We build palletizing lines for drinks, bagged goods and building materials, and our customers' halls already have floor plates for the robot. We need a heavy palletizing robot arm, 300 a year, without its control cabinet.

1. Carry 570 kg, gripper included, at a reach of 2,826 mm to the wrist centre, with the load hanging centred.
2. Work at stations 2.2 m from the centre of the base, with the tool flange between 0.4 m and 2.0 m above the floor. There the load's centre may lie 200 mm off the flange's axis and 200 mm below its face.
3. The flange mostly faces down, but must tilt 15° any way for sloping conveyors.
4. Serve stations all round the base, with no dead sector. Swing 180° with full load in 3.5 s.
5. Repeat a position within ±0.5 mm.
6. Tool pattern to ISO 9409-1, 200 mm circle.
7. The floor plate has eight M24 holes on a 974 mm circle, in four pairs, each 26° apart, and two 20 mm pins opposite each other at 502 mm radius, each midway in a pair. The foot must stay within 1,200 mm across.
8. Mass 2,600 kg at most. Our trucks lift it by its base, on forks 125 × 40 mm, 570 mm between centres.
9. Dusty, wet halls at 5 to 45 °C: IP65. Supply 400 V, with one power and one data connection.
10. On loss of power the arm holds its load in any position.
11. Fitters change any motor on site without taking a joint apart.
12. Works cost under 48,000 euros.

The maker is a machine works that buys its castings from a jobbing foundry. Its lathes take work up to about 500 mm long, and it can't cut bevel teeth.

# The design

**Four axes or six**

The usual cheap answer to palletizing is a four-axis arm whose rods keep the flange level. It can't tilt the load 15° in any direction, so I take six axes in series and let the controller keep the flange level.

The reach fixes the lengths. The shoulder stands 500 mm out and 1,045 mm up, the link arm is 1,300 long, and the forearm is 1,025 with its axis 55 below the elbow. Stretched out, that is 500 + 1,300 + 1,026 = 2,826 mm. At the top station the wrist centre lies 290 mm above the flange, so at 2,290. The forearm then rises about 11° and A5 stands at 101° with the flange down. Tilting inward adds 15° and puts the wrist centre 75 mm further out, which makes 118.4° of its 119°. At the bottom station A2 leans about 66° forward of its 110°.

The link arm stands on one side only. A fork round the shoulder and elbow would need a second bearing at each joint and a wider casting. The bought cycloidal reducers already contain two main bearings for tilting loads, so I use one side. The counterbalance pulls 0.30 m outside the middle of A2's and tilts them with 71 × 0.30 = 21 kN m, more with a larger bore. The reducer's maker must confirm that, or A2 needs a stronger one.

**Holding the shoulder**

At full reach the payload puts 570 × 9.81 × 2.326 = 13 kN m on A2. I estimate the arm's own share at 12, so 25 in all. The motor I want for the three main axes gives 48 N m at standstill. Through 260:1 at 85% that is 10.6 kN m. Without help A2 would need 113 N m, a much larger motor used once.

So a counterbalance pulls on a crank pin 210 mm from A2. It must give about 75 kN over 300 mm, which is 22 kJ. A coil spring at 800 MPa stores about 255 J/kg, so it would need nearly 90 kg of wire. Two 3.5 litre gas accumulators weigh 28 kg, and I use those with an 80 bore cylinder and a 45 rod. The ring area is 3,436 mm², so 180 bar gives 62 kN. With the link arm level, 0.8 l of oil has gone into 6.4 l of gas, and pressure is at least 206 bar. That is 71 kN on a lever of 205 mm, 14.5 kN m. A2 keeps about 10.5 against its 10.6, which leaves nothing in hand. At 5 °C the gas pulls 5% less, and A2 keeps about 11.

A3 carries about 8 kN m with a centred load, against 9.0 rated. A1's drive lifts no weight and only has to accelerate. The payload's inertia at full reach is 570 × 2.826² = 4,550 kg m², and I allow as much again for the arm. The reducer's peak of 22.5 kN m gives 2.5 rad/s², so reaching 69°/s takes half a second.

**More than one turn, with the cables inside**

A motor on A1's axis would push the cables outside, where 370° of travel would drag them round. I put the motor 165 mm off the axis. Its 30-tooth pinion drives an 80-tooth wheel on a hollow 97.5:1 reducer, and the harness rises through a tube of 90 bore. A fixed stop would leave a dead sector. Instead, a lug under the column lays a lever over by 22° to either side, against one of two buffers. A2 and A3 have two buffers each.

From the column, the leads for the elbow and wrist motors run in one 50 mm conduit, clamped on both sides of A2 and of A3. One board in the data box reads all six resolvers, so the cabinet needs only a serial link and 24 V from that side.

**Three shafts through one forearm**

Motors in the wrist would put 51 kg at the far end, in the dust. I set three equal 4 kW motors behind the elbow and run three shafts inside each other to the wrist: a 60/48 tube for A4, a 40/28 tube for A5 and a solid 25 shaft for A6. No cable passes the wrist.

The A6 shaft is 1,113 long and turns at 3,000 rpm. Supported only at its coupling and at the bevel pinion beyond, it spans 1,076 mm and whirls at about 2,600 rpm if I count its ends as pinned. A 61805 bearing in the nose of A5's bevel pinion cuts the span to 969 and lifts that to about 3,200. The coupling's grip should raise it further; I estimate 4,300, still to be tested. The coupling starts 2 mm clear of its motor's spigot, where it would otherwise rub.

Spur and bevel gears carry A5 and A6 down the two cheeks of a fork. Every axis has its reducer last, so play in the gears ahead of it is divided by 57 or more. Both cheeks use the same pinion, idler and wheel, and one gear shaft serves in three places. A5's reducer sits in the near cheek. In the far one, A6's drive passes through a trunnion that also carries a support bearing. A4 turns the trains of A5 and A6, and A5 that of A6, which the controller corrects.

**Iron, plate and bar**

At 300 a year a pattern pays for itself and a welded frame costs hours each time, so the six large bodies are sand castings in ductile iron. Aluminium would be lighter at the wrist, but has less than half the stiffness, and costs more for the same stiffness. Most walls run from 17 to 24 mm. At its narrowest the link arm is 340 × 214. A plain box of that size with 24 walls has a section modulus of 2.1 × 10⁶ mm³, so 14 kN m makes about 7 MPa. The rounded section may double that, and the edge of the conduit's window treble it again, to about 42. Ductile iron bears well over 100 in fatigue, so stiffness and pouring set the wall, not strength. The castings need draft, cores with wide openings, and 4 mm of stock on most milled faces.

The wrist's three drive shafts are longer than the lathes take. They are bright bar and tube of one diameter, with ground seats and milled keyways. The piston rod is 540 long, so the maker must check that its lathes take it, or buy it finished. Spur gears are hobbed from 16MnCr5 and case-hardened. Bevel pairs are bought lapped. The drum round the base is rolled sheet in two halves, so that it goes on last.

**Building and changing**

The A1 reducer is bolted into the column, and the column is lowered on to the base. The reducer's 18 output screws then go in from below, before the arm stands on its floor plate. The forearm, with its wrist, is built on a bench and hung on the link arm. The counterbalance is pinned on with the link arm upright, where the rod is shortest, and then charged.

A motor takes its pinion or coupling out with it, or slides off its key, so no reducer is opened. The brake leaves with the motor, so the arm must be propped first. On A2 a prop isn't enough: level and unloaded, the arm weighs down with 12 kN m and the counterbalance lifts with 14.5. So once the prop stands, the fitter lets the oil out through a hose on the filling valve, about 1.4 l, until the gauge reads zero. The counterbalance then pulls no more, whatever its bore, and the prop is enough. With the new motor in, he pumps the oil back to the pressure that he noted before. A hand pump, a hose and a can come with the robot.

**Against the brief**

1. *Payload and reach:* the reach is met. Holding 570 kg there just fits A2's continuous rating at 20 °C, with no margin, and misses it by about 6% at 5 °C. It stays far below the peak rating. The cylinder needs a larger bore, worked out with its charge, and with the arm's calculated weight in place of my estimate, so that A2 stays within 10.6 at 5 °C, here and at the stations, and the hot oil within 300 bar.
2. *Stations:* the positions are met. With offset and tilt both outward the load's lever grows by 0.32 m, and A3 sees nearly 10 kN m against 9.0 rated. At the top station, where the counterbalance has little lever, I estimate about 11 on A2 against 10.6. Both are far below their peaks, but miss the continuous ratings. The average over a real cycle is to be tested. A3 must get A2's type of reducer, in larger seats and with A3's stops moved out past its flange; its extra 60 kg also count in A2's load. The motor then limits A3 to 10.6, and whether that is enough depends on what the forearm really weighs, still to be checked.
3. *Tilt:* met; the very top needs 118.4° of A5's 119°. A fully round gear lid would stop A5 at about 118.5°, so the lid has two flats, with its screws clear of them, and the fork slopes back beside them. The same lever puts 1.8 kN m on A4 and A5, against 3.2 rated. Those ratings are high for reducers of 30 and 21 kg, and A6's for 16 kg, so I want them confirmed before ordering.
4. *Full circle and swing:* met with 370° of travel; 180 / 69 + 0.5 = 3.1 s, an estimate.
5. *Repeatability:* to be tested.
6. *Tool pattern:* met, with eleven M12 threads and a 12 mm pin hole on the 200 circle, round a 125 recess.
7. *Floor plate:* met; eight 25 mm holes lie on 974 in pairs 26° apart, two 20 mm pin bores at 502 radius, and the foot is 1,051 across.
8. *Mass and forks:* 2,350 kg, or about 2,410 with A3's larger reducer, met; the fork slots are 170 × 48, with their centres 570 apart.
9. *Hall and supply:* 400 V and two connections, met. IP65 is to be tested. Motors are mostly rated at 40 °C, so their maker must confirm the torques at 45. The hot oil circuit may reach 300 bar, under the accumulators' 330; also to be tested. Overcharged or overheated, it could pass those 330, so a relief valve in the lower end of the manifold block opens at 315. It blows down on to the column's disc.
10. *Holding:* met; A2's brake holds 100 × 260 = 26 kN m against about 11, and the other axes have more in hand.
11. *Motors:* met by the layout for five, A2's with the counterbalance drained. A1's must be lifted past the counterbalance, which is to be tried on the first arm.
12. *Cost:* not costed; prices for reducers, motors and castings must be got and added up before release. Two motor types for six axes, iron castings, plain bar shafts and repeated wrist gears serve it.

I accept one weak spot: changing the A1 reducer means lifting the arm off its floor plate. Three more stay open. A5 has no buffers and meets the gear lid about a degree past its range; whether the lid bears that blow at full speed must be worked out, or A5 needs buffers. Only the gauge and the instructions keep a fitter from unbolting A2's motor with the counterbalance under pressure; its screws need a cover that stays locked until the oil is out. The zeroing cartridges only seat a probe; their gauge pins are still to be designed.

Three changes are not in the model that follows yet: the larger cylinder, A3's larger reducer and the cover over A2's motor screws. All hold up its release.

design.py (build123d, millimetres) builds the pieces and their assembly, and ends with product, the parts list, where each made piece names the folder of its shop programs. Its other words: bodies: what moves as one, the first standing still; joins: how the copies of a body hold; joints: a tree, each at 0 in the pose drawn; stops: copies that meet at the end of a range; loops: pins that close a linkage; couples: gears, screws, belts and cables; followers: pushed along until they touch; springs: their two ends; cables: drawn only; order: each copy with the way it comes from, and how far; show: about six seconds of the product at work; stands: false if it is held, hung or bolted down; mounted: what a wall, door or bench holds; pushed: stays until it is moved on; yearly: how many are made in a year; spec: the ratings, loads, sizes and flows of such a product; drives: what moves each axis; tools: tool points with their payload. Part 1 of 4:

FILE: design.py
"""Six-axis palletizing arm: 570 kg payload, 2,826 mm reach."""

import math
from bisect import bisect
from collections import namedtuple
from functools import cache
from itertools import accumulate

from build123d import *


# ---------------------------------------------------------------- axes and pose
A2_OUT, A2_HIGH = 500, 1045
LINK_LENGTH = 1300
FOREARM_LENGTH, FOREARM_DROP = 1025, 55
HAND_LENGTH = 290
BASE_TURN = 66  # the base's back, from +x
LINK_LEAN = 14  # backward, from upright
FOREARM_RISE = 24.5  # above level
A1_TRAVEL, A4_TRAVEL, A5_TRAVEL, A6_TRAVEL = 185, 350, 119, 350
A2_BACK, A2_FORWARD = 40, 110  # from upright
A3_FOLD, A3_OVER = 145, 100  # from the stretched arm
ELBOW_ANGLE = 90 + LINK_LEAN - FOREARM_RISE

# ---------------------------------------------------------------- shop sizes
STOCK = 4  # on cast faces that are machined
LEAD = 0.5  # lead-in chamfer
BREAK = 0.3  # off the cut edges that a hand meets; the programs break them, and they are drawn only where this is done by hand
SLIP = 0.04  # off a shaft, or the spigot of a motor or reducer, whose seat is gauged to H7
PLAY = 0.16  # off a turned spigot that goes into a milled seat
TIGHT = 0.012  # on a shaft's bearing seat, k5
SNUG = 0.015  # off a bore that holds an outer ring with no circlip, N7; the bearings have C3 clearance
PRESS = 0.07  # on a bush or pin that its fit alone holds
PITCH = {3: 0.5, 4: 0.7, 5: 0.8, 6: 1, 8: 1.25, 10: 1.5, 12: 1.75, 16: 2, 20: 2.5}
CORE = {3: 2.5, 4: 3.3, 5: 4.2, 6: 5, 8: 6.8, 10: 8.5, 12: 10.2, 16: 14, 20: 17.5}
CLEAR = {3: 3.4, 4: 4.5, 5: 5.5, 6: 6.6, 8: 9, 10: 11, 12: 13.5, 16: 17.5, 20: 22, 24: 26}
HEAD = {3: 5.5, 4: 7, 5: 8.5, 6: 10, 8: 13, 10: 16, 12: 18, 16: 24, 20: 30}  # ISO 4762
SOCKET = {3: 2.5, 4: 3, 5: 4, 6: 5, 8: 6, 10: 8, 12: 10, 16: 14, 20: 17}
CORD, GLAND, GLAND_WIDE = 3, 2.3, 4  # an O-ring, and the depth and width of its groove: squeezed 23%
DRILL_POINT, CUTTER_R = 118, 9


# ---------------------------------------------------------------- places
def polar(radius, angle):
    return radius * math.cos(math.radians(angle)), radius * math.sin(math.radians(angle))


def circle_of(pcd, count, start=None):
    """A bolt circle; its first hole lies half a step off the x axis unless start is given."""
    first = 180 / count if start is None else start
    return [polar(pcd / 2, first + 360 * k / count) for k in range(count)]


def corners(x, y):
    return [(x, y), (-x, y), (-x, -y), (x, -y)]


def facing(origin, way, across=None):
    """A plane at origin that looks along way."""
    return Plane(origin, x_dir=across or ((0, 1, 0) if abs(way[0]) > 0.99 else (1, 0, 0)), z_dir=way)


EAST, WEST, NORTH, SOUTH, UP, DOWN = (1, 0, 0), (-1, 0, 0), (0, 1, 0), (0, -1, 0), (0, 0, 1), (0, 0, -1)
ORIGIN = (0, 0, 0)

# Link arm, forearm, wrist and counterbalance are drawn with x along them and z along their joint's axis.
BASE = Rot(0, 0, BASE_TURN)
SHOULDER = Vector(-A2_OUT, 0, A2_HIGH)
LINK = Plane(SHOULDER, x_dir=Vector(UP).rotate(Axis.Y, LINK_LEAN), z_dir=NORTH).location
ELBOW = (LINK * Pos(LINK_LENGTH, 0, 0)).position
FOREARM = Plane(ELBOW, x_dir=Vector(WEST).rotate(Axis.Y, FOREARM_RISE), z_dir=NORTH).location * Pos(0, -FOREARM_DROP, 0)
WRIST = FOREARM * Pos(FOREARM_LENGTH, 0, 0) * Rot(180, 0, 0)


# ---------------------------------------------------------------- shapes that several pieces use
def outline(points):
    """A face through (x, y) corners; a third number rounds that corner."""
    face = Face(Wire.make_polygon([(*p[:2], 0) for p in points]))
    for x, y, radius in (p for p in points if len(p) == 3):
        face = face.fillet_2d(radius, [min(face.vertices(), key=lambda v: math.hypot(v.X - x, v.Y - y))])
    return face


def turned(points, at=Plane.XY):
    """A solid of revolution about at's z, from (diameter, z) corners; a third number rounds that corner."""
    half = outline([(p[0] / 2, *p[1:]) for p in points])
    return Solid.revolve(Plane.XZ * half, 360, Axis.Z).moved(at.location)


def rod(d, start, end, at=Plane.XY):
    return Solid.make_cylinder(d / 2, abs(end - start), at.offset(min(start, end)))


def block(xs, ys, zs):
    return Solid.make_box(xs[1] - xs[0], ys[1] - ys[0], zs[1] - zs[0], Plane((xs[0], ys[0], zs[0])))


def prism(points, start, end, at=Plane.XY):
    return Solid.extrude(at.offset(start) * outline(points), at.z_dir * (end - start))


def tapered(levels, at=Plane.XY):
    """A ruled solid through (z, corners) levels."""
    return Solid.make_loft([at.offset(z) * outline(points).outer_wire() for z, points in levels], ruled=True)


def drop(large, small, length):
    """A teardrop: a circle of radius large at the origin, and one of radius small at x = -length."""
    slope = math.degrees(math.acos((large - small) / length))
    a, b = polar(large, 180 - slope), Vector(-length, 0) + Vector(polar(small, 180 - slope))
    return Wire([Edge.make_three_point_arc((a[0], -a[1]), (large, 0), a), Edge.make_line(a, b),
                 Edge.make_three_point_arc(b, (-length - small, 0), (b.X, -b.Y)), Edge.make_line((b.X, -b.Y), (a[0], -a[1]))])


def section(x, y0, y1, z0, z1, n, mid, slope):
    """The outline across x: y0 to y1 wide at height mid, z0 to z1 high. n, as (above, below): 2 an ellipse, 6 nearly square. Both halves lean in by slope, the draft."""
    y, half, edges = (y0 + y1) / 2, (y1 - y0) / 2, []
    for high, power in zip((z1 - mid, z0 - mid), n):
        lean = min(slope * abs(high), 0.6 * half)
        turns = [k * math.pi / 400 for k in range(401)]
        rise = [abs(math.sin(t)) ** (2 / power) if 0 < k < 400 else 0 for k, t in enumerate(turns)]
        fine = [Vector(x, y + (half - lean * r) * math.copysign(abs(math.cos(t)) ** (2 / power), math.cos(t)), mid + high * r) for t, r in zip(turns, rise)]
        run = [0, *accumulate((b - a).length for a, b in zip(fine, fine[1:]))]
        stations = [(bisect(run, s := run[-1] * k / 12) - 1, s) for k in range(1, 12)]
        points = [fine[0], *(fine[i] + (fine[i + 1] - fine[i]) * ((s - run[i]) / (run[i + 1] - run[i])) for i, s in stations), fine[-1]]
        ways = [Vector(0, -lean, way * high).normalized() * (run[-1] / 12) for way in (1, -1)]
        edges.append(Edge.make_spline(points, ways, parameters=list(range(13)), scale=False))
    return Wire(edges)


def barrel(row, depth):
    """Rows that close an end as a barrel about z."""
    x, y0, y1, z0, z1, above, below, mid = row
    y, out = (y0 + y1) / 2, []
    for f in (0.12, 0.2, 0.3, 0.4, 0.5, 0.6, 0.7, 0.8, 0.87, 0.93, 0.97, 0.99, 1):
        fz = 1 - (1 - f) ** 4 * 1.3
        out.append((x + depth * (1 - math.sqrt(1 - f * f)), y + (y0 - y) * f, y + (y1 - y) * f, mid + (z0 - mid) * fz, mid + (z1 - mid) * fz, above, below, mid))
    return out


def even(rows, count):
    """Rows at even steps, on curves that pass through the given ones and never overshoot them."""
    steps = [math.hypot(b[0] - a[0], max(abs(v - u) for u, v in zip(a[1:5], b[1:5]))) for a, b in zip(rows, rows[1:])]
    rates = [[(v - u) / h for u, v in zip(a, b)] for a, b, h in zip(rows, rows[1:], steps)]
    slopes = [rates[0], *([2 * p * q / (p + q) if p * q > 0 else 0 for p, q in zip(a, b)] for a, b in zip(rates, rates[1:])), rates[-1]]
    out = []
    for i in range(count):
        s, k = i * sum(steps) / (count - 1), 0
        while k < len(steps) - 1 and s > steps[k]:
            s, k = s - steps[k], k + 1
        t, h = s / steps[k], steps[k]
        out.append([(1 + 2 * t) * (1 - t) ** 2 * a + t * (1 - t) ** 2 * h * p + t * t * (3 - 2 * t) * b + t * t * (t - 1) * h * q
                    for a, b, p, q in zip(rows[k], rows[k + 1], slopes[k], slopes[k + 1])])
    return out


def body(rows, mid=0, wall=0, barrels=None, count=16, draft=2):
    """A smooth solid along x through rows (x, y0, y1, z0, z1, n above mid, n below). With wall: the room inside. barrels: the radii that close its ends."""
    rows = [(*r, mid) for r in rows]
    if wall:
        slope = lambda k, i: (rows[min(k + 1, len(rows) - 1)][i] - rows[max(k - 1, 0)][i]) / (rows[min(k + 1, len(rows) - 1)][0] - rows[max(k - 1, 0)][0])
        rows = [(r[0], *(r[i] + wall * math.hypot(1, slope(k, i)) * (1 if i % 2 else -1) for i in range(1, 5)), *r[5:]) for k, r in enumerate(rows)]
    if barrels:
        first, last = (rows[0][0] + wall, *rows[0][1:]), (rows[-1][0] - wall, *rows[-1][1:])
        rows = barrel(first, barrels[0] - wall) + rows[1:-1] + barrel(last, wall - barrels[1])[::-1]
    rows = even(rows, count)
    near = [(rows[max(k - 1, 0)], rows[min(k + 1, len(rows) - 1)]) for k in range(len(rows))]
    steep = [min(math.hypot(1, max(abs(b[1] - a[1]), abs(b[2] - a[2])) / (b[0] - a[0])), 4) for a, b in near]
    return Solid.make_loft([section(*r[:5], r[5:7], mid, math.tan(math.radians(draft)) * s) for r, s in zip(rows, steep)])


# ---------------------------------------------------------------- machined features
# Each lies on a plane whose z looks out of the metal; the programs are worked out from the same lists.
Pad = namedtuple("Pad", "name at d inner stock points", defaults=(0, STOCK, [(0, 0)]))  # a round face, or a ring
Flat = namedtuple("Flat", "name at wide high stock", defaults=(STOCK,))  # a rectangular face
Seat = namedtuple("Seat", "name at d depth cored points", defaults=(0, [(0, 0)]))  # a bore that fits
Groove = namedtuple("Groove", "name at d width bore")  # for a circlip or an O-ring, below its plane
Tapped = namedtuple("Tapped", "name at points m depth through pitch", defaults=(False, None))
Drilled = namedtuple("Drilled", "name at points d depth sink sink_depth", defaults=(0, 0))  # right through, with a counterbore
Reamed = namedtuple("Reamed", "name at points d depth")
Blind = namedtuple("Blind", "name at points d depth")


def core_of(hole):
    return hole.m - hole.pitch if hole.pitch else CORE[hole.m]


def drilled_depth(hole):
    """To where a hole has its full diameter."""
    if isinstance(hole, Tapped) and not hole.through:
        return hole.depth + 3 * (hole.pitch or PITCH[hole.m])
    return hole.depth + (0.5 if isinstance(hole, Reamed) else 0)


def point_of(d):
    return d / 2 / math.tan(math.radians(DRILL_POINT / 2))


def cutter(cut):
    """What one feature takes away, about its own origin."""
    if isinstance(cut, Pad):
        return turned([(cut.inner, 0), (cut.d, 0), (cut.d, cut.stock + 3), (cut.inner, cut.stock + 3)])
    if isinstance(cut, Flat):
        return prism([(x, y, CUTTER_R) for x, y in corners(cut.wide / 2, cut.high / 2)], 0, cut.stock + 3)
    if isinstance(cut, Seat):
        return turned([(0, -cut.depth), (cut.d, -cut.depth), (cut.d, -LEAD), (cut.d + 2 * LEAD, 0), (cut.d + 2 * LEAD, 1), (0, 1)])
    if isinstance(cut, Groove):
        return rod(cut.d, -cut.width, 0)
    if isinstance(cut, Drilled):
        sink = cut.sink or cut.d
        return turned([(0, -cut.depth - 1), (cut.d, -cut.depth - 1), *([(cut.d, -cut.sink_depth), (sink, -cut.sink_depth)] if cut.sink else []), (sink, 1), (0, 1)])
    if isinstance(cut, Tapped) and cut.through:
        return rod(cut.m, -cut.depth - 1, 1)
    d, small = (cut.m, core_of(cut)) if isinstance(cut, Tapped) else (cut.d, cut.d - 0.25 * isinstance(cut, Reamed))
    deep = drilled_depth(cut)
    return turned([(0, -deep - point_of(small)), (small, -deep), *([(small, -cut.depth), (d, -cut.depth)] if small < d else []), (d, 1), (0, 1)])


def spots(cut, lift=0):
    """The places of a feature's holes, lift above its plane."""
    return [cut.at.location * Pos(x, y, lift) for x, y in getattr(cut, "points", [(0, 0)])]


def cutters(*cuts):
    return [shape.moved(place) for cut in cuts for shape in [cutter(cut)] for place in spots(cut)]


def machined(raw, cuts):
    """The raw piece with its faces, its seats and its holes cut, in this order."""
    with BuildPart() as piece:
        add(raw)
        for kinds in ((Pad, Flat), Seat, (Groove, Tapped, Drilled, Reamed), Blind):
            if tools := cutters(*(cut for cut in cuts if isinstance(cut, kinds))):
                add(tools, mode=Mode.SUBTRACT, clean=False)
    return piece.part


# ---------------------------------------------------------------- bought drives
# Two-stage cycloidal reducers; rated and peak in N m at the output. z = 0 is the output face, and z runs toward the input.
Reducer = namedtuple("Reducer", "ratio rated peak kg out_d body_d flange_d flange_from flange_to length spigot case_pcd case_n case_m out_pcd out_n out_m core_d")
A1_GEAR = Reducer(97.5, 9000, 22500, 225, 440, 510, 600, 140, 170, 185, 15, 560, 24, 16, 370, 18, 16, 140)
A2_GEAR = Reducer(260, 11000, 27500, 165, 360, 430, 510, 130, 160, 175, 15, 476, 24, 16, 230, 16, 20, 70)
A3_GEAR = Reducer(260, 9000, 22500, 105, 310, 375, 440, 125, 150, 162, 12, 410, 24, 12, 220, 16, 16, 70)
A4_GEAR = Reducer(141, 3200, 7000, 30, 180, 220, 282, 61, 81, 126, 14, 250, 20, 10, 130, 12, 12, 80)
A5_GEAR = Reducer(71, 3200, 6000, 21, 160, 198, 244, 75, 89, 89, 14, 222, 16, 8, 104, 12, 12, 44)
A6_GEAR = Reducer(57, 1900, 4500, 16, 144, 176, 220, 22, 38, 96, 12, 197, 16, 8, 96, 12, 12, 44)
PILOT = 6  # how deep an output face sits in its recess

# AC servomotors with brake and resolver; rated (at standstill), peak and brake in N m, kw at full speed. z = 0 is the flange's face, and the shaft points to -z.
Motor = namedtuple("Motor", "kw rated peak brake kg size flange length spigot pcd m shaft_d key")
MAIN_MOTOR = Motor(8, 48, 150, 100, 42, 190, 18, 340, 180, 215, 12, 32, 10)
WRIST_MOTOR = Motor(4, 16, 50, 35, 17, 142, 14, 250, 130, 165, 10, 25, 8)
MOTOR_SHAFT, MOTOR_SPIGOT = 58, 4
RESOLVER_RATING = "7 V rms, 8 kHz, 35 mA, transformation ratio 0.5"  # the same in all six motors

# The gear rooms are packed with semi-fluid grease through their plugs; covers, motor faces and through threads get flange sealant.
PLUG_M, PLUG_PITCH = 16, 1.5  # ISO 9974 ports for the plugs, and for the zeroing cartridges
BUFFER_D, BUFFER_HIGH, BUFFER_M = 40, 30, 8


def case_circle(gear):
    return circle_of(gear.case_pcd, gear.case_n)


def out_circle(gear):
    return circle_of(gear.out_pcd, gear.out_n)


def port(name, at, stock, depth, through):
    """A spot face with a fine thread in it, for an oil plug or a zeroing cartridge."""
    return [Pad(name, at, 26, 0, stock), Tapped(name, at, [(0, 0)], PLUG_M, depth, through, PLUG_PITCH)]


# ================================================================ base frame (x toward its back)
FOOT_D, FOOT_RIM, FOOT_HIGH, FOOT_TOP_D = 1050, 22, 122, 906
DRUM_D, DRUM_SHEET, DRUM_TOP, DRUM_SEAT = 870, 3, 567, 32
DRUM_INSIDE = DRUM_D - 2 * DRUM_SHEET
BASE_TOP, BASE_DECK = 350, 32  # the pedestal under the drum
FORK_SLOT_Y, FORK_SLOT_Z = (200, 370), (46, 94)
FLOOR_BOLT_R, FLOOR_BOLT_SPREAD, FLOOR_BOLT_SEAT, FLOOR_PIN_R = 487, 13, 36, 502
FLOOR_BOLTS = [polar(FLOOR_BOLT_R, side + way * FLOOR_BOLT_SPREAD) for side in range(0, 360, 90) for way in (-1, 1)]  # M24
PORCH_X, PORCH_HALF, PORCH_TOP = 372, 168, 322  # carries the connector boxes
BOX_AT_Y, BOX_AT_Z, BOX_PORT, BOX_SCREWS, EARTH_AT = 84, 246, 76, corners(50, 42), (0, -51)
STOP_X, STOP_SEAT, STOP_SCREW_Y, STOP_SWING = 335, 340, 150, 22  # A1's stop stands on two pads of the porch, and its lever swings so far to each side
STOP_PADS, STOP_PAD_HALF = [(STOP_X, way * 142) for way in (-1, 1)], 25
TUBE_D, TUBE_BORE, TUBE_FLANGE, TUBE_FLANGE_HIGH = 100, 90, 118, 8
DRUM_SCREW_ANGLES = (-80, -40, 40, 80), (100, 140, 180, 220, 260)  # back half, front half
DRUM_SCREW_Z = FOOT_HIGH + DRUM_SEAT / 2
BASE_FACE, BASE_SOLE = Plane.XY.offset(BASE_TOP), facing(ORIGIN, DOWN)
BOX_FACES = [facing((PORCH_X, way * BOX_AT_Y, BOX_AT_Z), EAST) for way in (-1, 1)]
BASE_OUTPUT = Drilled("reducer screws", BASE_SOLE.offset(BASE_DECK - BASE_TOP), out_circle(A1_GEAR), CLEAR[A1_GEAR.out_m], BASE_DECK + STOCK)
BASE_BOXES = [Tapped("box screws", at, BOX_SCREWS, 6, 12) for at in BOX_FACES]
BASE_EARTHS = [Tapped("earth screw", at, [EARTH_AT], 6, 12) for at in BOX_FACES]
BASE_STOP = Tapped("stop screws", Plane.XY.offset(STOP_SEAT), [(STOP_X, way * STOP_SCREW_Y) for way in (-1, 1)], 16, 28)
BASE_DRUM = [Tapped("drum screws", facing((*polar(DRUM_INSIDE / 2, angle), DRUM_SCREW_Z), (*polar(1, angle), 0), UP), [(0, 0)], 6, 12)
             for half in DRUM_SCREW_ANGLES for angle in half]
BASE_CUTS = [
    Pad("sole", BASE_SOLE, FOOT_D + 10, 860),
    Pad("screw faces", BASE_OUTPUT.at, A1_GEAR.out_pcd + 36, A1_GEAR.out_pcd - 44),
    BASE_OUTPUT,
    Reamed("floor pins", BASE_SOLE, [(0, FLOOR_PIN_R), (0, -FLOOR_PIN_R)], 20, 16),
    Pad("top", BASE_FACE.offset(PILOT), 500, 410),
    Seat("reducer pilot", BASE_FACE.offset(PILOT), A1_GEAR.out_d, PILOT, TUBE_D - 2 * STOCK),
    Seat("tube flange", BASE_FACE, TUBE_FLANGE + 1, TUBE_FLANGE_HIGH, TUBE_D - 2 * STOCK),
    Seat("guide tube", BASE_FACE.offset(-TUBE_FLANGE_HIGH), TUBE_D, BASE_DECK - TUBE_FLANGE_HIGH + 1, TUBE_D - 2 * STOCK),
    *[Flat("stop seat", facing((x, y, STOP_SEAT), UP), 2 * STOP_PAD_HALF + 10, 2 * STOP_PAD_HALF + 10) for x, y in STOP_PADS],
    BASE_STOP,
    Pad("drum seat", Plane.XY.offset(FOOT_HIGH), FOOT_TOP_D + 6, DRUM_INSIDE, DRUM_SEAT + STOCK),
    Pad("floor bolt seats", Plane.XY.offset(FLOOR_BOLT_SEAT), 50, 0, STOCK, FLOOR_BOLTS),
    Drilled("floor bolts", Plane.XY.offset(FLOOR_BOLT_SEAT), FLOOR_BOLTS, 25, FLOOR_BOLT_SEAT),
    Flat("box face", facing((PORCH_X, 0, BOX_AT_Z + 6), EAST), 2 * PORCH_HALF + 16, 160, 9),
    *[Seat("cable port", at, BOX_PORT, 28) for at in BOX_FACES],
    *BASE_BOXES,
    *BASE_EARTHS,
    *BASE_DRUM,
]


@cache
def base_outside():
    seat = DRUM_INSIDE + 2 * STOCK
    with BuildPart() as outside:
        add(turned([(0, -STOCK), (FOOT_D + 1, -STOCK), (FOOT_D - 1, FOOT_RIM, 12), (FOOT_TOP_D - 4, FOOT_HIGH + 3), (seat + 1, FOOT_HIGH + 3, 3), (seat - 1, FOOT_HIGH + DRUM_SEAT),
                    (730, 164, 20), (488, BASE_TOP - 12), (484, BASE_TOP + PILOT + STOCK), (428, BASE_TOP + PILOT + STOCK), (426, BASE_TOP + STOCK), (0, BASE_TOP + STOCK)]))
        add(tapered([(z, [(180, -half), (x, -half, 16), (x, half, 16), (180, half)])
                     for z, x, half in ((150, PORCH_X + 8, PORCH_HALF + 5), (PORCH_TOP, PORCH_X + STOCK, PORCH_HALF))]))
        with Locations(*STOP_PADS):
            add(tapered([(z, [(x, y, 8) for x, y in corners(half, half)]) for z, half in ((PORCH_TOP - 2, STOP_PAD_HALF + 0.5), (STOP_SEAT + STOCK, STOP_PAD_HALF))]))
        with Locations(*FLOOR_BOLTS):  # pockets for the floor bolts
            add(turned([(0, FLOOR_BOLT_SEAT + 3), (54, FLOOR_BOLT_SEAT + 3, 3), (60, FOOT_HIGH + 10), (0, FOOT_HIGH + 10)]), mode=Mode.SUBTRACT)
    return outside.part


@cache
def base_room():
    under = BASE_TOP - BASE_DECK - STOCK
    hole = TUBE_D - 2 * STOCK
    with BuildPart() as room:
        add(turned([(0, -80), (964, -80), (964, 26, 20), (850, 106, 20), (806, 132, 10), (696, 140, 30), (450, under, 6), (hole, under), (hole, BASE_TOP + 60),
                    (0, BASE_TOP + 60)]))
        add(prism([(200, 22 - PORCH_HALF), (PORCH_X - 22, 22 - PORCH_HALF, 12), (PORCH_X - 22, PORCH_HALF - 22, 12), (200, PORCH_HALF - 22)], 110, PORCH_TOP - 22))
        with Locations(*FLOOR_BOLTS):
            add(rod(92, -STOCK, FOOT_HIGH + 10), mode=Mode.SUBTRACT)
        (y0, y1), (z0, z1) = FORK_SLOT_Y, FORK_SLOT_Z
        for way in (-1, 1):  # slots for a lift truck's forks
            add(prism([(way * y0, z0, 10), (way * y1, z0, 10), (way * y1, z1, 10), (way * y0, z1, 10)], -FOOT_D / 2 - 10, FOOT_D / 2 + 10, Plane.YZ))
    return room.part


def make_base_frame():
    with BuildPart() as frame:
        add(base_outside())
        add(base_room(), mode=Mode.SUBTRACT)
    return machined(frame.part, BASE_CUTS)


# ================================================================ rotating column (in the product's own axes)
COLUMN_WALL = 22
DISC_D, DISC_UNDER, DISC_RIM, DECK_TOP, DECK_UNDER = 884, 572, 588, 620, 592
COLUMN_SEAT = BASE_TOP + A1_GEAR.flange_to
SHOULDER_R, SHOULDER_RING, SHOULDER_HOLE = 262, 50, 370
# Round the shell: x and z where it meets the far wall (y = 0), then x and z on the crease of its cheek.
SHELL = [
    (-369, 1272, -385, 1236), (-500, 1307, -500, 1274), (-631, 1272, -615, 1242), (-727, 1176, -698, 1159), (-762, 1045, -728, 1045),
    (-727, 914, -686, 930), (-640, 812, -596, 834), (-530, 722, -465, 748), (-432, 644, -310, 676), (-386, 560, -150, 600),
    (0, 500, -10, 560), (346, 560, 120, 610), (384, 700, 222, 715), (442, 840, 306, 835), (430, 942, 306, 916),
    (290, 946, 200, 924), (140, 972, 66, 956), (20, 1072, -35, 1035), (-120, 1168, -160, 1126), (-255, 1232, -278, 1192)]
CHEEK_CROWN, CHEEK_FALL = (-170, -350, 760), (5.2e-4, 6.5e-4, 4.5e-4)  # the cheek's highest point, and how it falls away along x, z and both
CROWN_FLAT, CREASE = 0.8, 0.075  # off its top; the share of band and cheek that the crease rounds
WINDOW_MIDDLE, WINDOW_BEVEL = (-455, 1036), 6
WINDOW = [(-676, 1062), (-640, 1170), (-530, 1222), (-400, 1196), (-285, 1100), (-230, 975), (-290, 874), (-440, 850), (-590, 906)]
ARCH = [(-170, DECK_TOP - 6), (165, DECK_TOP - 6), (135, 850, 60), (0, 935, 80), (-170, 935, 60)]
A1_MOTOR_OFF, A1_MOTOR_ANGLE = 165, 66
A1_LUG_FOOT, A1_LUG_ENDS = COLUMN_SEAT + 3, ((298, 12), (365, 4))  # under the disc's front: radius and half width at its foot
PIVOT_X, PIVOT_Z, PIVOT_BOSS, PIVOT_FACE, PIN_D, PIN_DEEP = 480, 870, 136, 340, 60, 70  # the counterbalance's rear pin
HORN = [(-10, 300, 770, 110, 165), (70, 335, 795, 108, 142), (150, 395, 828, 94, 112), (220, 450, 858, 78, 82), (280, 478, 869, 69, 69),
        (PIVOT_FACE + STOCK, PIVOT_X, PIVOT_Z, 67, 67)]  # y, x, z, half sizes
A2_LUG_ANGLES, A2_LUG_R, A2_LUG_HALF, A2_LUG_TOP, A2_BUFFER_R, A2_BUFFER_Y = (203, 49), (270, 328), 24, 98, 300, 75
A2_FACE, COLUMN_UNDER = facing(SHOULDER, NORTH), facing((0, 0, COLUMN_SEAT), DOWN)
A1_MOTOR = facing((*polar(A1_MOTOR_OFF, A1_MOTOR_ANGLE), DECK_TOP), UP, (*polar(1, A1_MOTOR_ANGLE), 0))
PIVOT = facing((PIVOT_X, PIVOT_FACE, PIVOT_Z), NORTH)
A2_LUGS = [A2_FACE.location * Rot(0, 0, -angle) for angle in A2_LUG_ANGLES]
A2_STOPS = [Plane(lug * facing((A2_BUFFER_R, way * A2_LUG_HALF, A2_BUFFER_Y), (0, way, 0)).location) for lug, way in zip(A2_LUGS, (-1, 1))]
SEAL_D, SEAL_HIGH = 120, 12
COLUMN_A1 = Tapped("A1 reducer screws", COLUMN_UNDER, case_circle(A1_GEAR), A1_GEAR.case_m, 28)
COLUMN_A2 = Tapped("A2 reducer screws", A2_FACE, case_circle(A2_GEAR), A2_GEAR.case_m, 28)
COLUMN_MOTOR = Tapped("A1 motor screws", A1_MOTOR, circle_of(MAIN_MOTOR.pcd, 4), MAIN_MOTOR.m, 16)
COLUMN_PLUGS = [facing((x, y, DECK_TOP - 4), UP) for x, y in ((-110, 190), (-190, 90))]
TAB_ANGLE = 340
COLUMN_GAUGES = [facing((*polar(DISC_D / 2 + 18, TAB_ANGLE), DISC_UNDER + 8), DOWN), facing((-205, 2, 1090), NORTH)]  # A1 and A2
COLUMN_CLAMP = Tapped("conduit clamp screws", facing((-215, 215, DECK_TOP), UP, (1, 1, 0)), [(-42, 0), (42, 0)], 8, 14)
COLUMN_CORE_HOLES, CORE_CAP_D = [facing((270, -211, 892), (4, -7, 3), (7, 4, 0)), facing((299, -179, 712), (7, -5, -2), (5, 7, 0))], 40
COLUMN_CUTS = [
    Pad("A1 face", COLUMN_UNDER, 620, 480),
    Seat("A1 spigot", COLUMN_UNDER, A1_GEAR.body_d, A1_GEAR.spigot + 1, A1_GEAR.body_d - 2 * STOCK - 6),
    COLUMN_A1,
    Pad("seal face", facing((0, 0, DECK_UNDER + 1), DOWN), SEAL_D + 16, 0, 1),
    Seat("tube seal", facing((0, 0, DECK_UNDER + 1), DOWN), SEAL_D, SEAL_HIGH, TUBE_D + 6),
    Pad("A1 motor face", A1_MOTOR, 262, 160, 5),
    Seat("A1 motor spigot", A1_MOTOR, MAIN_MOTOR.spigot, MOTOR_SPIGOT + 2, MAIN_MOTOR.spigot - 12),
    COLUMN_MOTOR,
    *[cut for at in COLUMN_PLUGS for cut in port("oil plug", at, 6, 28, True)],
    Flat("clamp face", COLUMN_CLAMP.at, 124, 48),
    COLUMN_CLAMP,
    Pad("A2 face", A2_FACE, A2_GEAR.flange_d + 4, SHOULDER_HOLE - 20),
    Seat("A2 spigot", A2_FACE, A2_GEAR.body_d, A2_GEAR.spigot + 1, SHOULDER_HOLE),
    COLUMN_A2,
    Pad("pin face", PIVOT, PIVOT_BOSS + 6),
    Seat("rear pin", PIVOT, PIN_D, PIN_DEEP, PIN_D - 2 * STOCK),
    *port("zeroing cartridge", COLUMN_GAUGES[0], 2, 22, True),
    *port("zeroing cartridge", COLUMN_GAUGES[1], 2, 22, True),
    *[Drilled("core hole", at, [(0, 0)], CORE_CAP_D, 36) for at in COLUMN_CORE_HOLES],
    *[Tapped("buffer stud", at, [(0, 0)], BUFFER_M, 22) for at in A2_STOPS],
]


def on_cheek(x, z, inset):
    dx, dz = x - CHEEK_CROWN[0], z - CHEEK_CROWN[2]
    return Vector(x, CHEEK_CROWN[1] + inset + CHEEK_FALL[0] * dx * dx + CHEEK_FALL[1] * dz * dz + CHEEK_FALL[2] * dx * dz, z)


def eased(t):
    """0 before the crease and t behind it, with the corner rounded."""
    return round(CREASE * math.log(1 + math.exp(t / CREASE)), 5)


def shell(inset):
    """The column's shell: a band that rises from the far wall and rolls over into the cheek. With inset, the room in it."""
    ribs, (top_x, top_y, top_z) = [], CHEEK_CROWN
    for before, (x, z, cx, cz), after in zip(SHELL[-1:] + SHELL, SHELL, SHELL[1:] + SHELL[:1]):
        foot = Vector(x, STOCK - inset, z) + Vector(before[1] - after[1], 0, after[0] - before[0]).normalized() * inset
        edge = Vector(cx, 0, cz) + Vector(before[3] - after[3], 0, after[2] - before[2]).normalized() * inset
        way = on_cheek(edge.X, edge.Z, inset) - foot
        band = lambda t: Vector(way.X * (0.5 * t + 0.5 * t * t), way.Y * t, way.Z * (0.5 * t + 0.5 * t * t)) - way
        cheek = lambda s: on_cheek(top_x + (edge.X - top_x) * s, top_z + (edge.Z - top_z) * s, inset)
        flat = math.sqrt(CROWN_FLAT / (cheek(1).Y - top_y - inset))
        ribs.append([band(1 - eased(-t)) + cheek(1 - (1 - flat) * eased(t)) for t in (k / 14 for k in range(-14, 15))])
    return Solid.make_loft([Wire([Edge.make_spline(list(ring), periodic=True, parameters=list(range(len(ring) + 1)))]) for ring in zip(*ribs)])


def window_rim(grow, inset=0, y=None):
    points = [Vector(p) + (Vector(p) - Vector(WINDOW_MIDDLE)).normalized() * grow for p in WINDOW]
    points = [Vector(p.X, y, p.Y) if y else on_cheek(p.X, p.Y, inset) for p in points]
    return Wire([Edge.make_spline(points, periodic=True, parameters=list(range(len(points) + 1)))])


def window():
    """The opening over A2's motor, with a bevelled rim."""
    bevel = WINDOW_BEVEL
    return Solid.make_loft([window_rim(0, y=-170), window_rim(0, bevel + 2), window_rim(2 * bevel, -bevel - 2), window_rim(2 * bevel, y=-410)], ruled=True)


def horn(rows, inset=0):
    return Solid.make_loft([Wire.make_ellipse(high - inset + 0.5, wide - inset, facing((x, y, z), NORTH, UP)) for y, x, z, wide, high in rows])


@cache
def column_outside():
    with BuildPart() as outside:
        add(shell(0))
        add(horn(HORN))
        add(block((-900, 900), (-500, 500), (0, DECK_UNDER - 4)), mode=Mode.SUBTRACT)
        add(turned([(0, COLUMN_SEAT - STOCK), (604, COLUMN_SEAT - STOCK), (608, DISC_UNDER - 16), (624, DISC_UNDER - 8), (DISC_D, DISC_UNDER), (DISC_D, DISC_RIM, 6),
                    (720, DECK_TOP - 14, 40), (600, DECK_TOP - 3, 60), (0, DECK_TOP - 1)]))
        add(prism([(x, y, 24) for x, y in corners(98, 98)], -10, STOCK, A1_MOTOR))
        add(prism([(x, y, 10) for x, y in corners(58, 20)], -24, STOCK - 1, COLUMN_CLAMP.at))
        add(tapered([(A1_LUG_FOOT + up, [(-r, way * (half + up * math.tan(math.radians(STOP_SWING)))) for way in (1, -1) for r, half in A1_LUG_ENDS[::way]])
                     for up in (0, DISC_UNDER - A1_LUG_FOOT)]))  # drags A1's stop lever, and lies flat on it at each end
        inner, outer = A2_LUG_R
        for lug in A2_LUGS:  # the stops of A2
            add(prism([(inner, A2_LUG_TOP, 6), (outer, A2_LUG_TOP, 10), (outer, -14, 20), (inner - 30, -66), (inner - 30, -8), (inner, -8)], -A2_LUG_HALF, A2_LUG_HALF,
                      Plane(lug * Plane.XZ.location)))
        add(prism([(DISC_D / 2 - 30, -26), (DISC_D / 2 + 38, -20, 10), (DISC_D / 2 + 38, 20, 10), (DISC_D / 2 - 30, 26)], DISC_UNDER + 6,
                  DISC_RIM + 14).rotate(Axis.Z, TAB_ANGLE))  # carries A1's zeroing cartridge
    return outside.part


@cache
def column_room():
    with BuildPart() as room:
        add(shell(COLUMN_WALL))
        add(horn([(-40, 285, 770, 95, 150), *HORN[:4]], COLUMN_WALL))
        add(block((-900, 900), (-500, 500), (0, DECK_TOP - 2)), mode=Mode.SUBTRACT)
        add(rod(2 * SHOULDER_R + 20, -SHOULDER_RING, 0, A2_FACE), mode=Mode.SUBTRACT)
        add(rod(SHOULDER_HOLE, -SHOULDER_RING - 10, 60, A2_FACE))
        add(rod(PIN_D - 2 * STOCK, -130, 50, PIVOT))
        add(prism([(x, max(z, DECK_TOP + 6), *r) for x, z, *r in ARCH], -STOCK - 6, 40, Plane.XZ))
        add(window())
        gear_room = A1_GEAR.body_d - 2 * STOCK - 6
        add(turned([(0, COLUMN_SEAT - 60), (gear_room, COLUMN_SEAT - 60), (gear_room, DECK_UNDER - 20, 20), (gear_room - 50, DECK_UNDER, 20), (TUBE_D + 6, DECK_UNDER),
                    (TUBE_D + 6, DECK_TOP + 20), (0, DECK_TOP + 20)]))
        add(rod(MAIN_MOTOR.spigot - 12, -40, 20, A1_MOTOR))
    return room.part


def make_column():
    with BuildPart() as column:
        add(column_outside())
        add(column_room(), mode=Mode.SUBTRACT)
    return machined(column.part, COLUMN_CUTS)


# ================================================================ link arm (x from A2 to A3, y toward the back)
LINK_WALL, LINK_PARTING = 24, 300
LINK_HUB, LINK_HEAD = 268, 224
LINK_ROWS = [(-LINK_HUB, -LINK_HUB, LINK_HUB, 108, 332, 4, 7), (70, -266, 260, 108, 335, 4, 7), (210, -252, 216, 112, 352, 4, 6), (370, -220, 170, 138, 386, 4, 3.8),
             (550, -202, 143, 182, 416, 4, 2.9), (750, -198, 142, 222, 436, 4, 2.5), (1000, -202, 160, 246, 442, 4, 2.5), (1190, -216, 202, 250, 434, 4, 3.5),
             (LINK_LENGTH + LINK_HEAD, -LINK_HEAD, LINK_HEAD, 250, 426, 4, 4)]
A2_OUTPUT, A3_OUTPUT, FOREARM_FLANGE = A2_GEAR.flange_to, 300, 150  # along the axis, from the middle of the robot
LINK_WEB, HUB_OPENING, HEAD_OPENING = 30, 306, 300
HUB_SKIRT, HEAD_SKIRT = (55, 496), (200, 420)  # where it starts, and its diameter
CRANK, CRANK_ANGLE, CRANK_BOSS = 210, 100, 98  # the counterbalance's pin
LINK_LUG_ANGLES, LINK_LUG_R = (162, 196), 324
A3_LUG_ANGLES, A3_LUG_R, A3_LUG_HALF, A3_LUG_FOOT, A3_BUFFER_R, A3_BUFFER_Z = (8, 83), (226, 292), 26, 166, 260, 192
HUB, HEAD_AXIS = Plane.XY, Plane.XY.shift_origin((LINK_LENGTH, 0, 0))
CRANK_PIN = facing((*polar(CRANK, CRANK_ANGLE), PIVOT_FACE), UP)
A3_LUGS = [HEAD_AXIS.location * Rot(0, 0, angle) for angle in A3_LUG_ANGLES]
A3_STOPS = [Plane(lug * facing((A3_BUFFER_R, way * A3_LUG_HALF, A3_BUFFER_Z), (0, way, 0)).location) for lug, way in zip(A3_LUGS, (-1, 1))]
LINK_CORE_HOLE = facing((885, -14, 240), DOWN)
LINK_GAUGE = facing((LINK_LENGTH - 190, 0, 432), UP)  # A3
CONDUIT_WINDOW = (400, -70, 170, 84)  # x, y, length and width, in the far side
LINK_CLAMP = Tapped("conduit clamp screws", facing((215, -30, 360), UP, (-1, -5, 0)), COLUMN_CLAMP.points, 8, 14)  # between hub and window
LINK_A2 = Drilled("A2 reducer screws", HUB.offset(A2_OUTPUT + LINK_WEB), out_circle(A2_GEAR), CLEAR[A2_GEAR.out_m], LINK_WEB)
LINK_A3 = Drilled("A3 reducer screws", HEAD_AXIS.offset(A3_OUTPUT + LINK_WEB), out_circle(A3_GEAR), CLEAR[A3_GEAR.out_m], LINK_WEB)
LINK_CUTS = [
    Seat("A2 pilot", facing((0, 0, A2_OUTPUT - PILOT), DOWN), A2_GEAR.out_d, PILOT, 170),
    Seat("A3 pilot", facing((LINK_LENGTH, 0, A3_OUTPUT - PILOT), DOWN), A3_GEAR.out_d, PILOT, 170),
    Pad("cap seat", LINK_CORE_HOLE, 54, 0, 10),
    Seat("core hole", LINK_CORE_HOLE, CORE_CAP_D, 26),
    Pad("A2 screw faces", LINK_A2.at, A2_GEAR.out_pcd + 38, 160),
    LINK_A2,
    Pad("A3 screw faces", LINK_A3.at, A3_GEAR.out_pcd + 36, 160),
    LINK_A3,
    *port("zeroing cartridge", LINK_GAUGE, 6, 30, True),
    Pad("pin face", CRANK_PIN, CRANK_BOSS + 6),
    Seat("crank pin", CRANK_PIN, PIN_D, PIN_DEEP, PIN_D - 2 * STOCK),
    Flat("clamp face", LINK_CLAMP.at, 124, 48),
    LINK_CLAMP,
    *[Tapped("buffer stud", at, [(0, 0)], BUFFER_M, 22) for at in A3_STOPS],
]


@cache
def link_outside():
    with BuildPart() as outside:
        add(body(LINK_ROWS, LINK_PARTING, barrels=(LINK_HUB, LINK_HEAD), count=36))
        for axis, (start, d), top in ((HUB, HUB_SKIRT, 180), (HEAD_AXIS, HEAD_SKIRT, LINK_PARTING - 6)):  # skirts round the reducers
            add(turned([(0, start), (d, start, 6), (d + (top - start) / 16, top), (0, top)], axis))
        add(turned([(0, LINK_PARTING + 2), (CRANK_BOSS + 2, LINK_PARTING + 2), (CRANK_BOSS, PIVOT_FACE + STOCK), (0, PIVOT_FACE + STOCK)],
                   HUB.shift_origin((*polar(CRANK, CRANK_ANGLE), 0))))
        add(tapered([(z, [(x, y, 10) for x, y in corners(58 + grow, 20 + grow)]) for z, grow in ((-18, 1), (STOCK - 1, 0))], LINK_CLAMP.at))
        first, last = LINK_LUG_ANGLES
        add(prism([polar(232, first), (*polar(LINK_LUG_R, first), 6), (*polar(LINK_LUG_R, (first + last) / 2), 200), (*polar(LINK_LUG_R, last), 6), polar(232, last)],
                  HUB_SKIRT[0] + 8, A2_LUG_TOP))
        inner, outer = A3_LUG_R
        for lug in A3_LUGS:  # the stops of A3
            add(prism([(inner, A3_LUG_FOOT, 6), (outer, A3_LUG_FOOT, 10), (outer, 250, 40), (inner - 24, 350), (inner - 24, 214), (inner, 214)], -A3_LUG_HALF, A3_LUG_HALF,
                      Plane(lug * Plane.XZ.location)))
    return outside.part


@cache
def link_room():
    with BuildPart() as room:
        add(body(LINK_ROWS, LINK_PARTING, LINK_WALL, (LINK_HUB, LINK_HEAD), 36))
        for axis, gear, face in ((HUB, A2_GEAR, A2_OUTPUT), (HEAD_AXIS, A3_GEAR, A3_OUTPUT)):  # the cups that the reducers sit in
            top = face + LINK_WEB
            add(turned([(0, 0), (gear.body_d + 70, 0), (gear.body_d + 70, top - 8, 20), (gear.out_pcd + 34, top - 2), (gear.out_pcd + 31, top + STOCK), (0, top + STOCK)], axis),
                mode=Mode.SUBTRACT)
        add(rod(CRANK_BOSS - 8, 240, 360, HUB.shift_origin((*polar(CRANK, CRANK_ANGLE), 0))), mode=Mode.SUBTRACT)
        for axis, gear, face, opening, start in ((HUB, A2_GEAR, A2_OUTPUT, HUB_OPENING, HUB_SKIRT[0]), (HEAD_AXIS, A3_GEAR, A3_OUTPUT, HEAD_OPENING, HEAD_SKIRT[0])):
            cup, above = gear.body_d + 14, face + LINK_WEB + 20
            add(turned([(0, start - 60), (cup, start - 60), (cup, face - PILOT, 5), (170, face - PILOT), (170, above), (opening, above), (opening, 490), (0, 490)], axis))
        add(rod(PIN_D - 2 * STOCK, -110, 40, CRANK_PIN))
        x, y, long, wide = CONDUIT_WINDOW
        with BuildSketch(Plane.XY.offset(LINK_PARTING + 10)):
            with Locations((x, y)):
                SlotOverall(long, wide)
        extrude(amount=150)
    return room.part


def make_link_arm():
    with BuildPart() as arm:
        add(link_outside())
        add(link_room(), mode=Mode.SUBTRACT)
    return machined(arm.part, LINK_CUTS)


# ================================================================ forearm (x forward from under A3, y up)
FOREARM_WALL = 18
NOSE, MOTOR_FACE, PLATE = 600, -335, 20
TAIL = MOTOR_FACE + PLATE
MOTOR_PITCH, A3_MOTOR_Z = 150, -140
FOREARM_ROWS = [(TAIL - STOCK, -232, 232, -127, 127, 5, 5), (-262, -230, 230, -130, 130, 4.8, 4.8), (-70, -178, 204, -136, 136, 4, 4), (100, -156, 186, -140, 140, 3.2, 3.2),
                (250, -142, 172, -141, 141, 2.7, 2.7), (400, -141, 152, -140, 140, 2.2, 2.2), (NOSE + STOCK, -142, 142, -142, 142, 2.08, 2.08)]
TAIL_SCREWS = corners(50, 108) + corners(150, 104)  # y and z
TAIL_PINS = [(100, 108), (-100, -108)]  # a round dowel locates the motor plate, and a diamond pin clocks it
TAIL_PIN_D, TAIL_PIN_LONG, TAIL_PIN_IN, DIAMOND_LAND = 8, 30, 13, 2
DIAMOND_SHANK = TAIL_PIN_D + 0.03  # s6, pressed into a reamed H7 hole
BULKHEAD, A4_BEARING_END = (-190, -164), MOTOR_FACE + 164
A3_LUG_ANGLE = -112  # from the forearm's axis
A3_AXIS = Plane.XY.shift_origin((0, FOREARM_DROP, 0))
A3_FACE, A3_MOTOR = A3_AXIS.offset(FOREARM_FLANGE), facing((0, FOREARM_DROP, A3_MOTOR_Z), DOWN)
NOSE_FACE, TAIL_FACE = facing((NOSE, 0, 0), EAST), facing((TAIL, 0, 0), WEST)
FOREARM_CORE_HOLE, FOREARM_CAP_D = facing((255, 7, -137), DOWN), 76
FOREARM_A3 = Tapped("A3 reducer screws", A3_FACE, case_circle(A3_GEAR), A3_GEAR.case_m, 24)
FOREARM_A4 = Tapped("A4 reducer screws", NOSE_FACE, case_circle(A4_GEAR), A4_GEAR.case_m, 22)
FOREARM_MOTOR = Tapped("A3 motor screws", A3_MOTOR, circle_of(MAIN_MOTOR.pcd, 4), MAIN_MOTOR.m, 22)
FOREARM_TAIL = Tapped("motor plate screws", TAIL_FACE, TAIL_SCREWS, 8, 18)
FOREARM_PINS = Reamed("motor plate pins", TAIL_FACE, TAIL_PINS, TAIL_PIN_D, TAIL_PIN_IN + 1)
FOREARM_PLUGS = [facing((NOSE - 22, way * 139, 0), (0, way, 0)) for way in (1, -1)]
FOREARM_GAUGE = facing((NOSE - 70, 0, 138), UP)
FOREARM_CLAMP = Tapped("conduit clamp screws", facing((205, 182, 30), NORTH, (-1, 0, 1)), [(-42, 0), (42, 0)], 8, 14)
FOREARM_CUTS = [
    Pad("A3 face", A3_FACE, A3_GEAR.flange_d + 8, 340),
    Seat("A3 spigot", A3_FACE, A3_GEAR.body_d, A3_GEAR.spigot + 1, A3_GEAR.body_d - 12),
    FOREARM_A3,
    *port("zeroing cartridge", FOREARM_GAUGE, 4, 20, True),
    Flat("A3 motor face", A3_MOTOR, 216, 216),
    Seat("A3 motor spigot", A3_MOTOR, MAIN_MOTOR.spigot, MOTOR_SPIGOT + 2, MAIN_MOTOR.spigot - 12),
    FOREARM_MOTOR,
    Pad("cap seat", FOREARM_CORE_HOLE, 96, 0, 5),
    Seat("core hole", FOREARM_CORE_HOLE, FOREARM_CAP_D, 24, FOREARM_CAP_D - 2 * STOCK),
    Pad("nose", NOSE_FACE, 296, 200),
    Seat("A4 spigot", NOSE_FACE, A4_GEAR.body_d, A4_GEAR.spigot + 1, A4_GEAR.body_d - 6),
    FOREARM_A4,
    Flat("tail", TAIL_FACE, 474, 264),
    Seat("A4 wheel bearing", facing((BULKHEAD[0], 0, 0), WEST), 110 - SNUG, A4_BEARING_END - BULKHEAD[0], 102),
    FOREARM_TAIL,
    FOREARM_PINS,
    Flat("clamp face", FOREARM_CLAMP.at, 124, 48),
    FOREARM_CLAMP,
    *[cut for at in FOREARM_PLUGS for cut in port("oil plug", at, 4, 35, True)],
]


@cache
def forearm_outside():
    flange = A3_GEAR.flange_d
    with BuildPart() as outside:
        add(body(FOREARM_ROWS))
        add(turned([(0, -50), (flange - 150, -50, 20), (flange - 110, 10, 20), (flange, 96, 30), (flange, FOREARM_FLANGE + STOCK), (0, FOREARM_FLANGE + STOCK)], A3_AXIS))
        add(tapered([(z, [(x, y, 22) for x, y in corners(half, half)]) for z, half in ((-120, 104), (STOCK, 100))], A3_MOTOR))
        add(prism([(x, y, 10) for x, y in corners(58, 20)], -34, STOCK - 1, FOREARM_CLAMP.at))
        ear = Plane(A3_AXIS.location * Rot(0, 0, A3_LUG_ANGLE))
        inner, outer = A3_LUG_R
        add(prism([(190, -40), (outer, -A3_LUG_HALF - 4, 8), (outer, A3_LUG_HALF + 4, 8), (140, 160)], 104, FOREARM_FLANGE - 4, ear))  # the stop of A3
        add(prism([(inner + 4, -A3_LUG_HALF, 5), (outer - 4, -A3_LUG_HALF, 5), (outer - 4, A3_LUG_HALF, 5), (inner + 4, A3_LUG_HALF, 5)], 120, A3_BUFFER_Z + 20, ear))
    return outside.part


@cache
def forearm_room():
    with BuildPart() as room:
        add(body([(TAIL - 60, *FOREARM_ROWS[0][1:]), *FOREARM_ROWS[1:]], 0, FOREARM_WALL - 1))
        add(turned([(0, -30), (250, -30), (296, 20, 20), (A3_GEAR.body_d - 12, 80, 30), (A3_GEAR.body_d - 12, 100), (0, 100)], A3_AXIS))
        add(block((NOSE - 42, NOSE + 20), (-200, 200), (-200, 200)), mode=Mode.SUBTRACT)
        add(block(BULKHEAD, (-300, 300), (-200, 200)), mode=Mode.SUBTRACT)
        add(prism([(x, y, 22) for x, y in corners(98, 98)], -36, 0, A3_MOTOR), mode=Mode.SUBTRACT)
        add(rod(A3_GEAR.flange_d, FOREARM_FLANGE - 40, FOREARM_FLANGE, A3_AXIS), mode=Mode.SUBTRACT)
        add([rod(26, -40, STOCK, Plane(place)) for place in spots(FOREARM_TAIL) + spots(FOREARM_PINS)], mode=Mode.SUBTRACT)
        add(rod(A3_GEAR.body_d - 12, 84, 210, A3_AXIS))
        add(rod(A4_GEAR.body_d - 6, -60, 60, NOSE_FACE))
        add(rod(102, BULKHEAD[0] - 5, BULKHEAD[1] + 5, Plane.YZ))
        add(rod(MAIN_MOTOR.spigot - 12, -50, 50, A3_MOTOR))
        add(rod(FOREARM_CAP_D - 2 * STOCK, -40, 40, FOREARM_CORE_HOLE))
    return room.part


def make_forearm():
    with BuildPart() as arm:
        add(forearm_outside())
        add(forearm_room(), mode=Mode.SUBTRACT)
    return machined(arm.part, FOREARM_CUTS)


# ================================================================ wrist fork and its covers (x forward from the wrist centre, z toward the near side)
SEAM = NOSE - FOREARM_LENGTH
A4_OUTPUT = SEAM + A4_GEAR.flange_to
FORK_BACK, FORK_WEB, FORK_GAP, CROTCH, CROTCH_BORE = SEAM + 36, 22, 104, -186, 152
CROSS_X, IDLER_X = -250, -140  # the gear train in each cheek
CHEEK_SEAT, CHEEK_BOSS, CHEEK_RIM = 123, 144, 166
# Across the fork, from its far side to its near side: z, and the radii of its round and its narrow end.
FORK_ROWS = [(-CHEEK_RIM - STOCK, 117, 73), (-140, 120, 88), (-FORK_GAP, 122, 102), (-55, 128, 117), (0, 138, 125), (55, 147, 126), (FORK_GAP, 150, 119), (140, 149, 103),
             (CHEEK_RIM + STOCK, 145, 82)]
# A cheek: the radii of its pocket, and the flange that sits in it. The near one holds A5's reducer, the far one the trunnion that A6's drive passes through.
Cheek = namedtuple("Cheek", "side large small flange spigot screws")
NEAR = Cheek(Plane.XY, 126, 63, A5_GEAR.flange_d, A5_GEAR.body_d, case_circle(A5_GEAR))

FAR = Cheek(facing(ORIGIN, DOWN), 98, 54, 190, 140, circle_of(166, 10))
CHEEKS, COVER_RIM = (NEAR, FAR), 18
CROSS_BEARINGS = (84, 126)  # where each of the two starts
SMALL_BEARING = (25, 47, 12)  # 6005
BORE_CLIP = (49.5, 1.85)  # groove for DIN 472, 47
CROTCH_FACE = facing((CROTCH, 0, 0), EAST)
WEB_FACE = facing((A4_OUTPUT + FORK_WEB, 0, 0), EAST)
FORK_A4 = Drilled("A4 reducer screws", WEB_FACE.offset(STOCK), out_circle(A4_GEAR), CLEAR[A4_GEAR.out_m], FORK_WEB + STOCK, 20, STOCK)
FORK_LID = Tapped("gear lid screws", CROTCH_FACE, circle_of(168, 6), 6, 11)


def in_cheek(cheek, x, z):
    return Plane(cheek.side.location * Pos(x, 0, z))


def cover_screws(cheek):
    """Twelve places at even steps along the middle of a cheek's rim."""
    rim = drop(cheek.large + COVER_RIM / 2, cheek.small + COVER_RIM / 2, -CROSS_X)
    first = rim.param_at_point((cheek.large + COVER_RIM / 2, 0, 0))
    return [(round(p.X, 1), round(p.Y, 1)) for p in (rim.position_at((first + k / 12) % 1) for k in range(12))]


FORK_SEATS = [Tapped("flange screws", cheek.side.offset(CHEEK_SEAT), cheek.screws, 8, CHEEK_SEAT - FORK_GAP, True) for cheek in CHEEKS]
FORK_COVERS = [Tapped("cover screws", cheek.side.offset(CHEEK_RIM), cover_screws(cheek), 6, 12) for cheek in CHEEKS]
FORK_CUTS = [
    Seat("A4 pilot", facing((A4_OUTPUT - PILOT, 0, 0), WEST), A4_GEAR.out_d, PILOT, 72),
    Pad("lid face", CROTCH_FACE, 186, CROTCH_BORE - 16),
    Seat("lid spigot", CROTCH_FACE, CROTCH_BORE, 16, CROTCH_BORE - 2 * STOCK),
    FORK_LID,
    Pad("bearing face", WEB_FACE, 98, 60),
    Seat("A5 pinion bearing", WEB_FACE, 80 - SNUG, 13, 72),
    FORK_A4,
    *[cut for cheek, seats, covers in zip(CHEEKS, FORK_SEATS, FORK_COVERS) for cut in (
        Flat("cover face", in_cheek(cheek, -92, CHEEK_RIM), 496, 310),
        Pad("flange seat", seats.at, cheek.flange + 2, cheek.spigot - 16),
        Seat("spigot", seats.at, cheek.spigot, CHEEK_SEAT - FORK_GAP + 1, cheek.spigot - 2 * STOCK),
        Pad("idler boss", in_cheek(cheek, IDLER_X, CHEEK_BOSS), 34),
        Pad("bearing boss", in_cheek(cheek, CROSS_X, CHEEK_BOSS - 1), 74),
        Seat("cross shaft bearings", in_cheek(cheek, CROSS_X, CHEEK_BOSS - 1), SMALL_BEARING[1], CHEEK_BOSS - 1 - CROSS_BEARINGS[0], 40),
        Groove("circlip", in_cheek(cheek, CROSS_X, CROSS_BEARINGS[1] + SMALL_BEARING[2] + BORE_CLIP[1]), *BORE_CLIP, SMALL_BEARING[1]),
        Reamed("idler pin", in_cheek(cheek, IDLER_X, CHEEK_BOSS), [(0, 0)], 20, 23),
        seats, covers)],
]


@cache
def fork_outside():
    with BuildPart() as outside:
        add(Solid.make_loft([Pos(0, 0, z) * drop(large, small, -CROSS_X) for z, large, small in FORK_ROWS]))
        add(turned([(0, FORK_BACK), (266, FORK_BACK, 5), (272, -310, 200), (256, CROTCH + 10), (0, CROTCH + 10)], Plane.YZ))
    return outside.part


@cache
def fork_room():
    front = CROTCH + STOCK
    web = A4_OUTPUT + FORK_WEB + STOCK
    with BuildPart() as room:
        add(turned([(0, FORK_BACK - 50), (A4_GEAR.body_d + 10, FORK_BACK - 50), (A4_GEAR.body_d + 10, A4_OUTPUT - PILOT, 4), (72, A4_OUTPUT - PILOT), (72, web), (146, web),
                    (156, web - 3), (212, web - 3, 14),
                    (212, CROTCH - 24, 10), (CROTCH_BORE - 2 * STOCK, CROTCH - 14), (CROTCH_BORE - 2 * STOCK, front + 5), (0, front + 5)], Plane.YZ))
        for cheek in CHEEKS:
            add(Solid.extrude(cheek.side.offset(CHEEK_SEAT + STOCK) * Face(drop(cheek.large, cheek.small, -CROSS_X)), cheek.side.z_dir * 90))
            add(rod(68, CROSS_BEARINGS[0] - 3, CHEEK_BOSS + 3, in_cheek(cheek, CROSS_X, 0)), mode=Mode.SUBTRACT)
            add(rod(31, CHEEK_SEAT - 6, CHEEK_BOSS + STOCK, in_cheek(cheek, IDLER_X, 0)), mode=Mode.SUBTRACT)
            add(rod(40, 60, 160, in_cheek(cheek, CROSS_X, 0)))
            add(rod(cheek.spigot - 2 * STOCK, 90, 140, cheek.side))
        # the gap that the swing housing moves in
        add(prism([(200, -190), (-242, -190), (front, -84), (front, 84), (-242, 190), (200, 190)], -FORK_GAP, FORK_GAP))
    return room.part


def make_wrist_fork():
    with BuildPart() as fork:
        add(fork_outside())
        add(fork_room(), mode=Mode.SUBTRACT)
    return machined(fork.part, FORK_CUTS)


COVER_HIGH, COVER_RECESS, COVER_RING_TOP, COVER_CAP_TOP = 14, 7, 18, 24


def cover_cuts(cheek):
    return [Flat("joint face", facing((-92, 0, 0), DOWN), 496, 310, 2), Drilled("cover screws", Plane.XY.offset(COVER_HIGH), cover_screws(cheek), CLEAR[6], COVER_HIGH, 11, 7)]


def cover_outside(cheek):
    ring, cap = 1.5 * cheek.large, cheek.large
    with BuildPart() as outside:
        add(Solid.make_loft([Pos(0, 0, z) * drop(cheek.large + rim, cheek.small + rim, -CROSS_X) for z, rim in ((-2, COVER_RIM + 0.6), (COVER_HIGH, COVER_RIM))], ruled=True))
        fillet(outside.edges().group_by(Axis.Z)[-1], 2)
        add(turned([(0, 10), (ring + 8, 10), (ring, COVER_RING_TOP, 4), (cap + 4, COVER_RING_TOP, 3), (cap - 4, COVER_CAP_TOP, 6), (0, COVER_CAP_TOP)]))
    return outside.part


def cover_room(cheek):
    ring, cap = 1.5 * cheek.large, cheek.large
    with BuildPart() as room:
        add(Solid.make_loft([Pos(0, 0, z) * drop(cheek.large + rim, cheek.small + rim, -CROSS_X) for z, rim in ((-12, 1), (COVER_RECESS, -2))], ruled=True))
        fillet(room.edges().group_by(Axis.Z)[-1], 2)
        add(turned([(0, 0), (ring - 6, 0), (ring - 16, 11, 3), (cap - 10, 11, 3), (cap - 18, 17, 3), (0, 17)]))
    return room.part


def wrist_cover(cheek):
    with BuildPart() as cover:
        add(cover_outside(cheek))
        add(cover_room(cheek), mode=Mode.SUBTRACT)
    return machined(cover.part, cover_cuts(cheek))


def make_near_cover():
    return wrist_cover(NEAR)


def make_far_cover():
    return wrist_cover(FAR)


# ================================================================ swing housing
SWING_R, SWING_HALF, SWING_NOSE, SWING_FLATS = 118, 100, 218, 192
A5_OUTPUT, A6_OUTPUT = CHEEK_SEAT - A5_GEAR.flange_from, SWING_NOSE + A6_GEAR.flange_to
SWING_ROWS = [(0, -112, 112, -96, 96, 3.6, 3.6), (60, -114, 114, -106, 106, 3, 3), (130, -112, 112, -111, 111, 2.3, 2.3), (SWING_NOSE + STOCK, -111, 111, -111, 111, 2.08, 2.08)]
LAY_Z, LAY_BEARINGS, LAY_BOSS = -48, (66, 108), 125  # A6's layshaft
SUPPORT_BEARING, SUPPORT_Z = (100, 125, 13), -97  # 61820
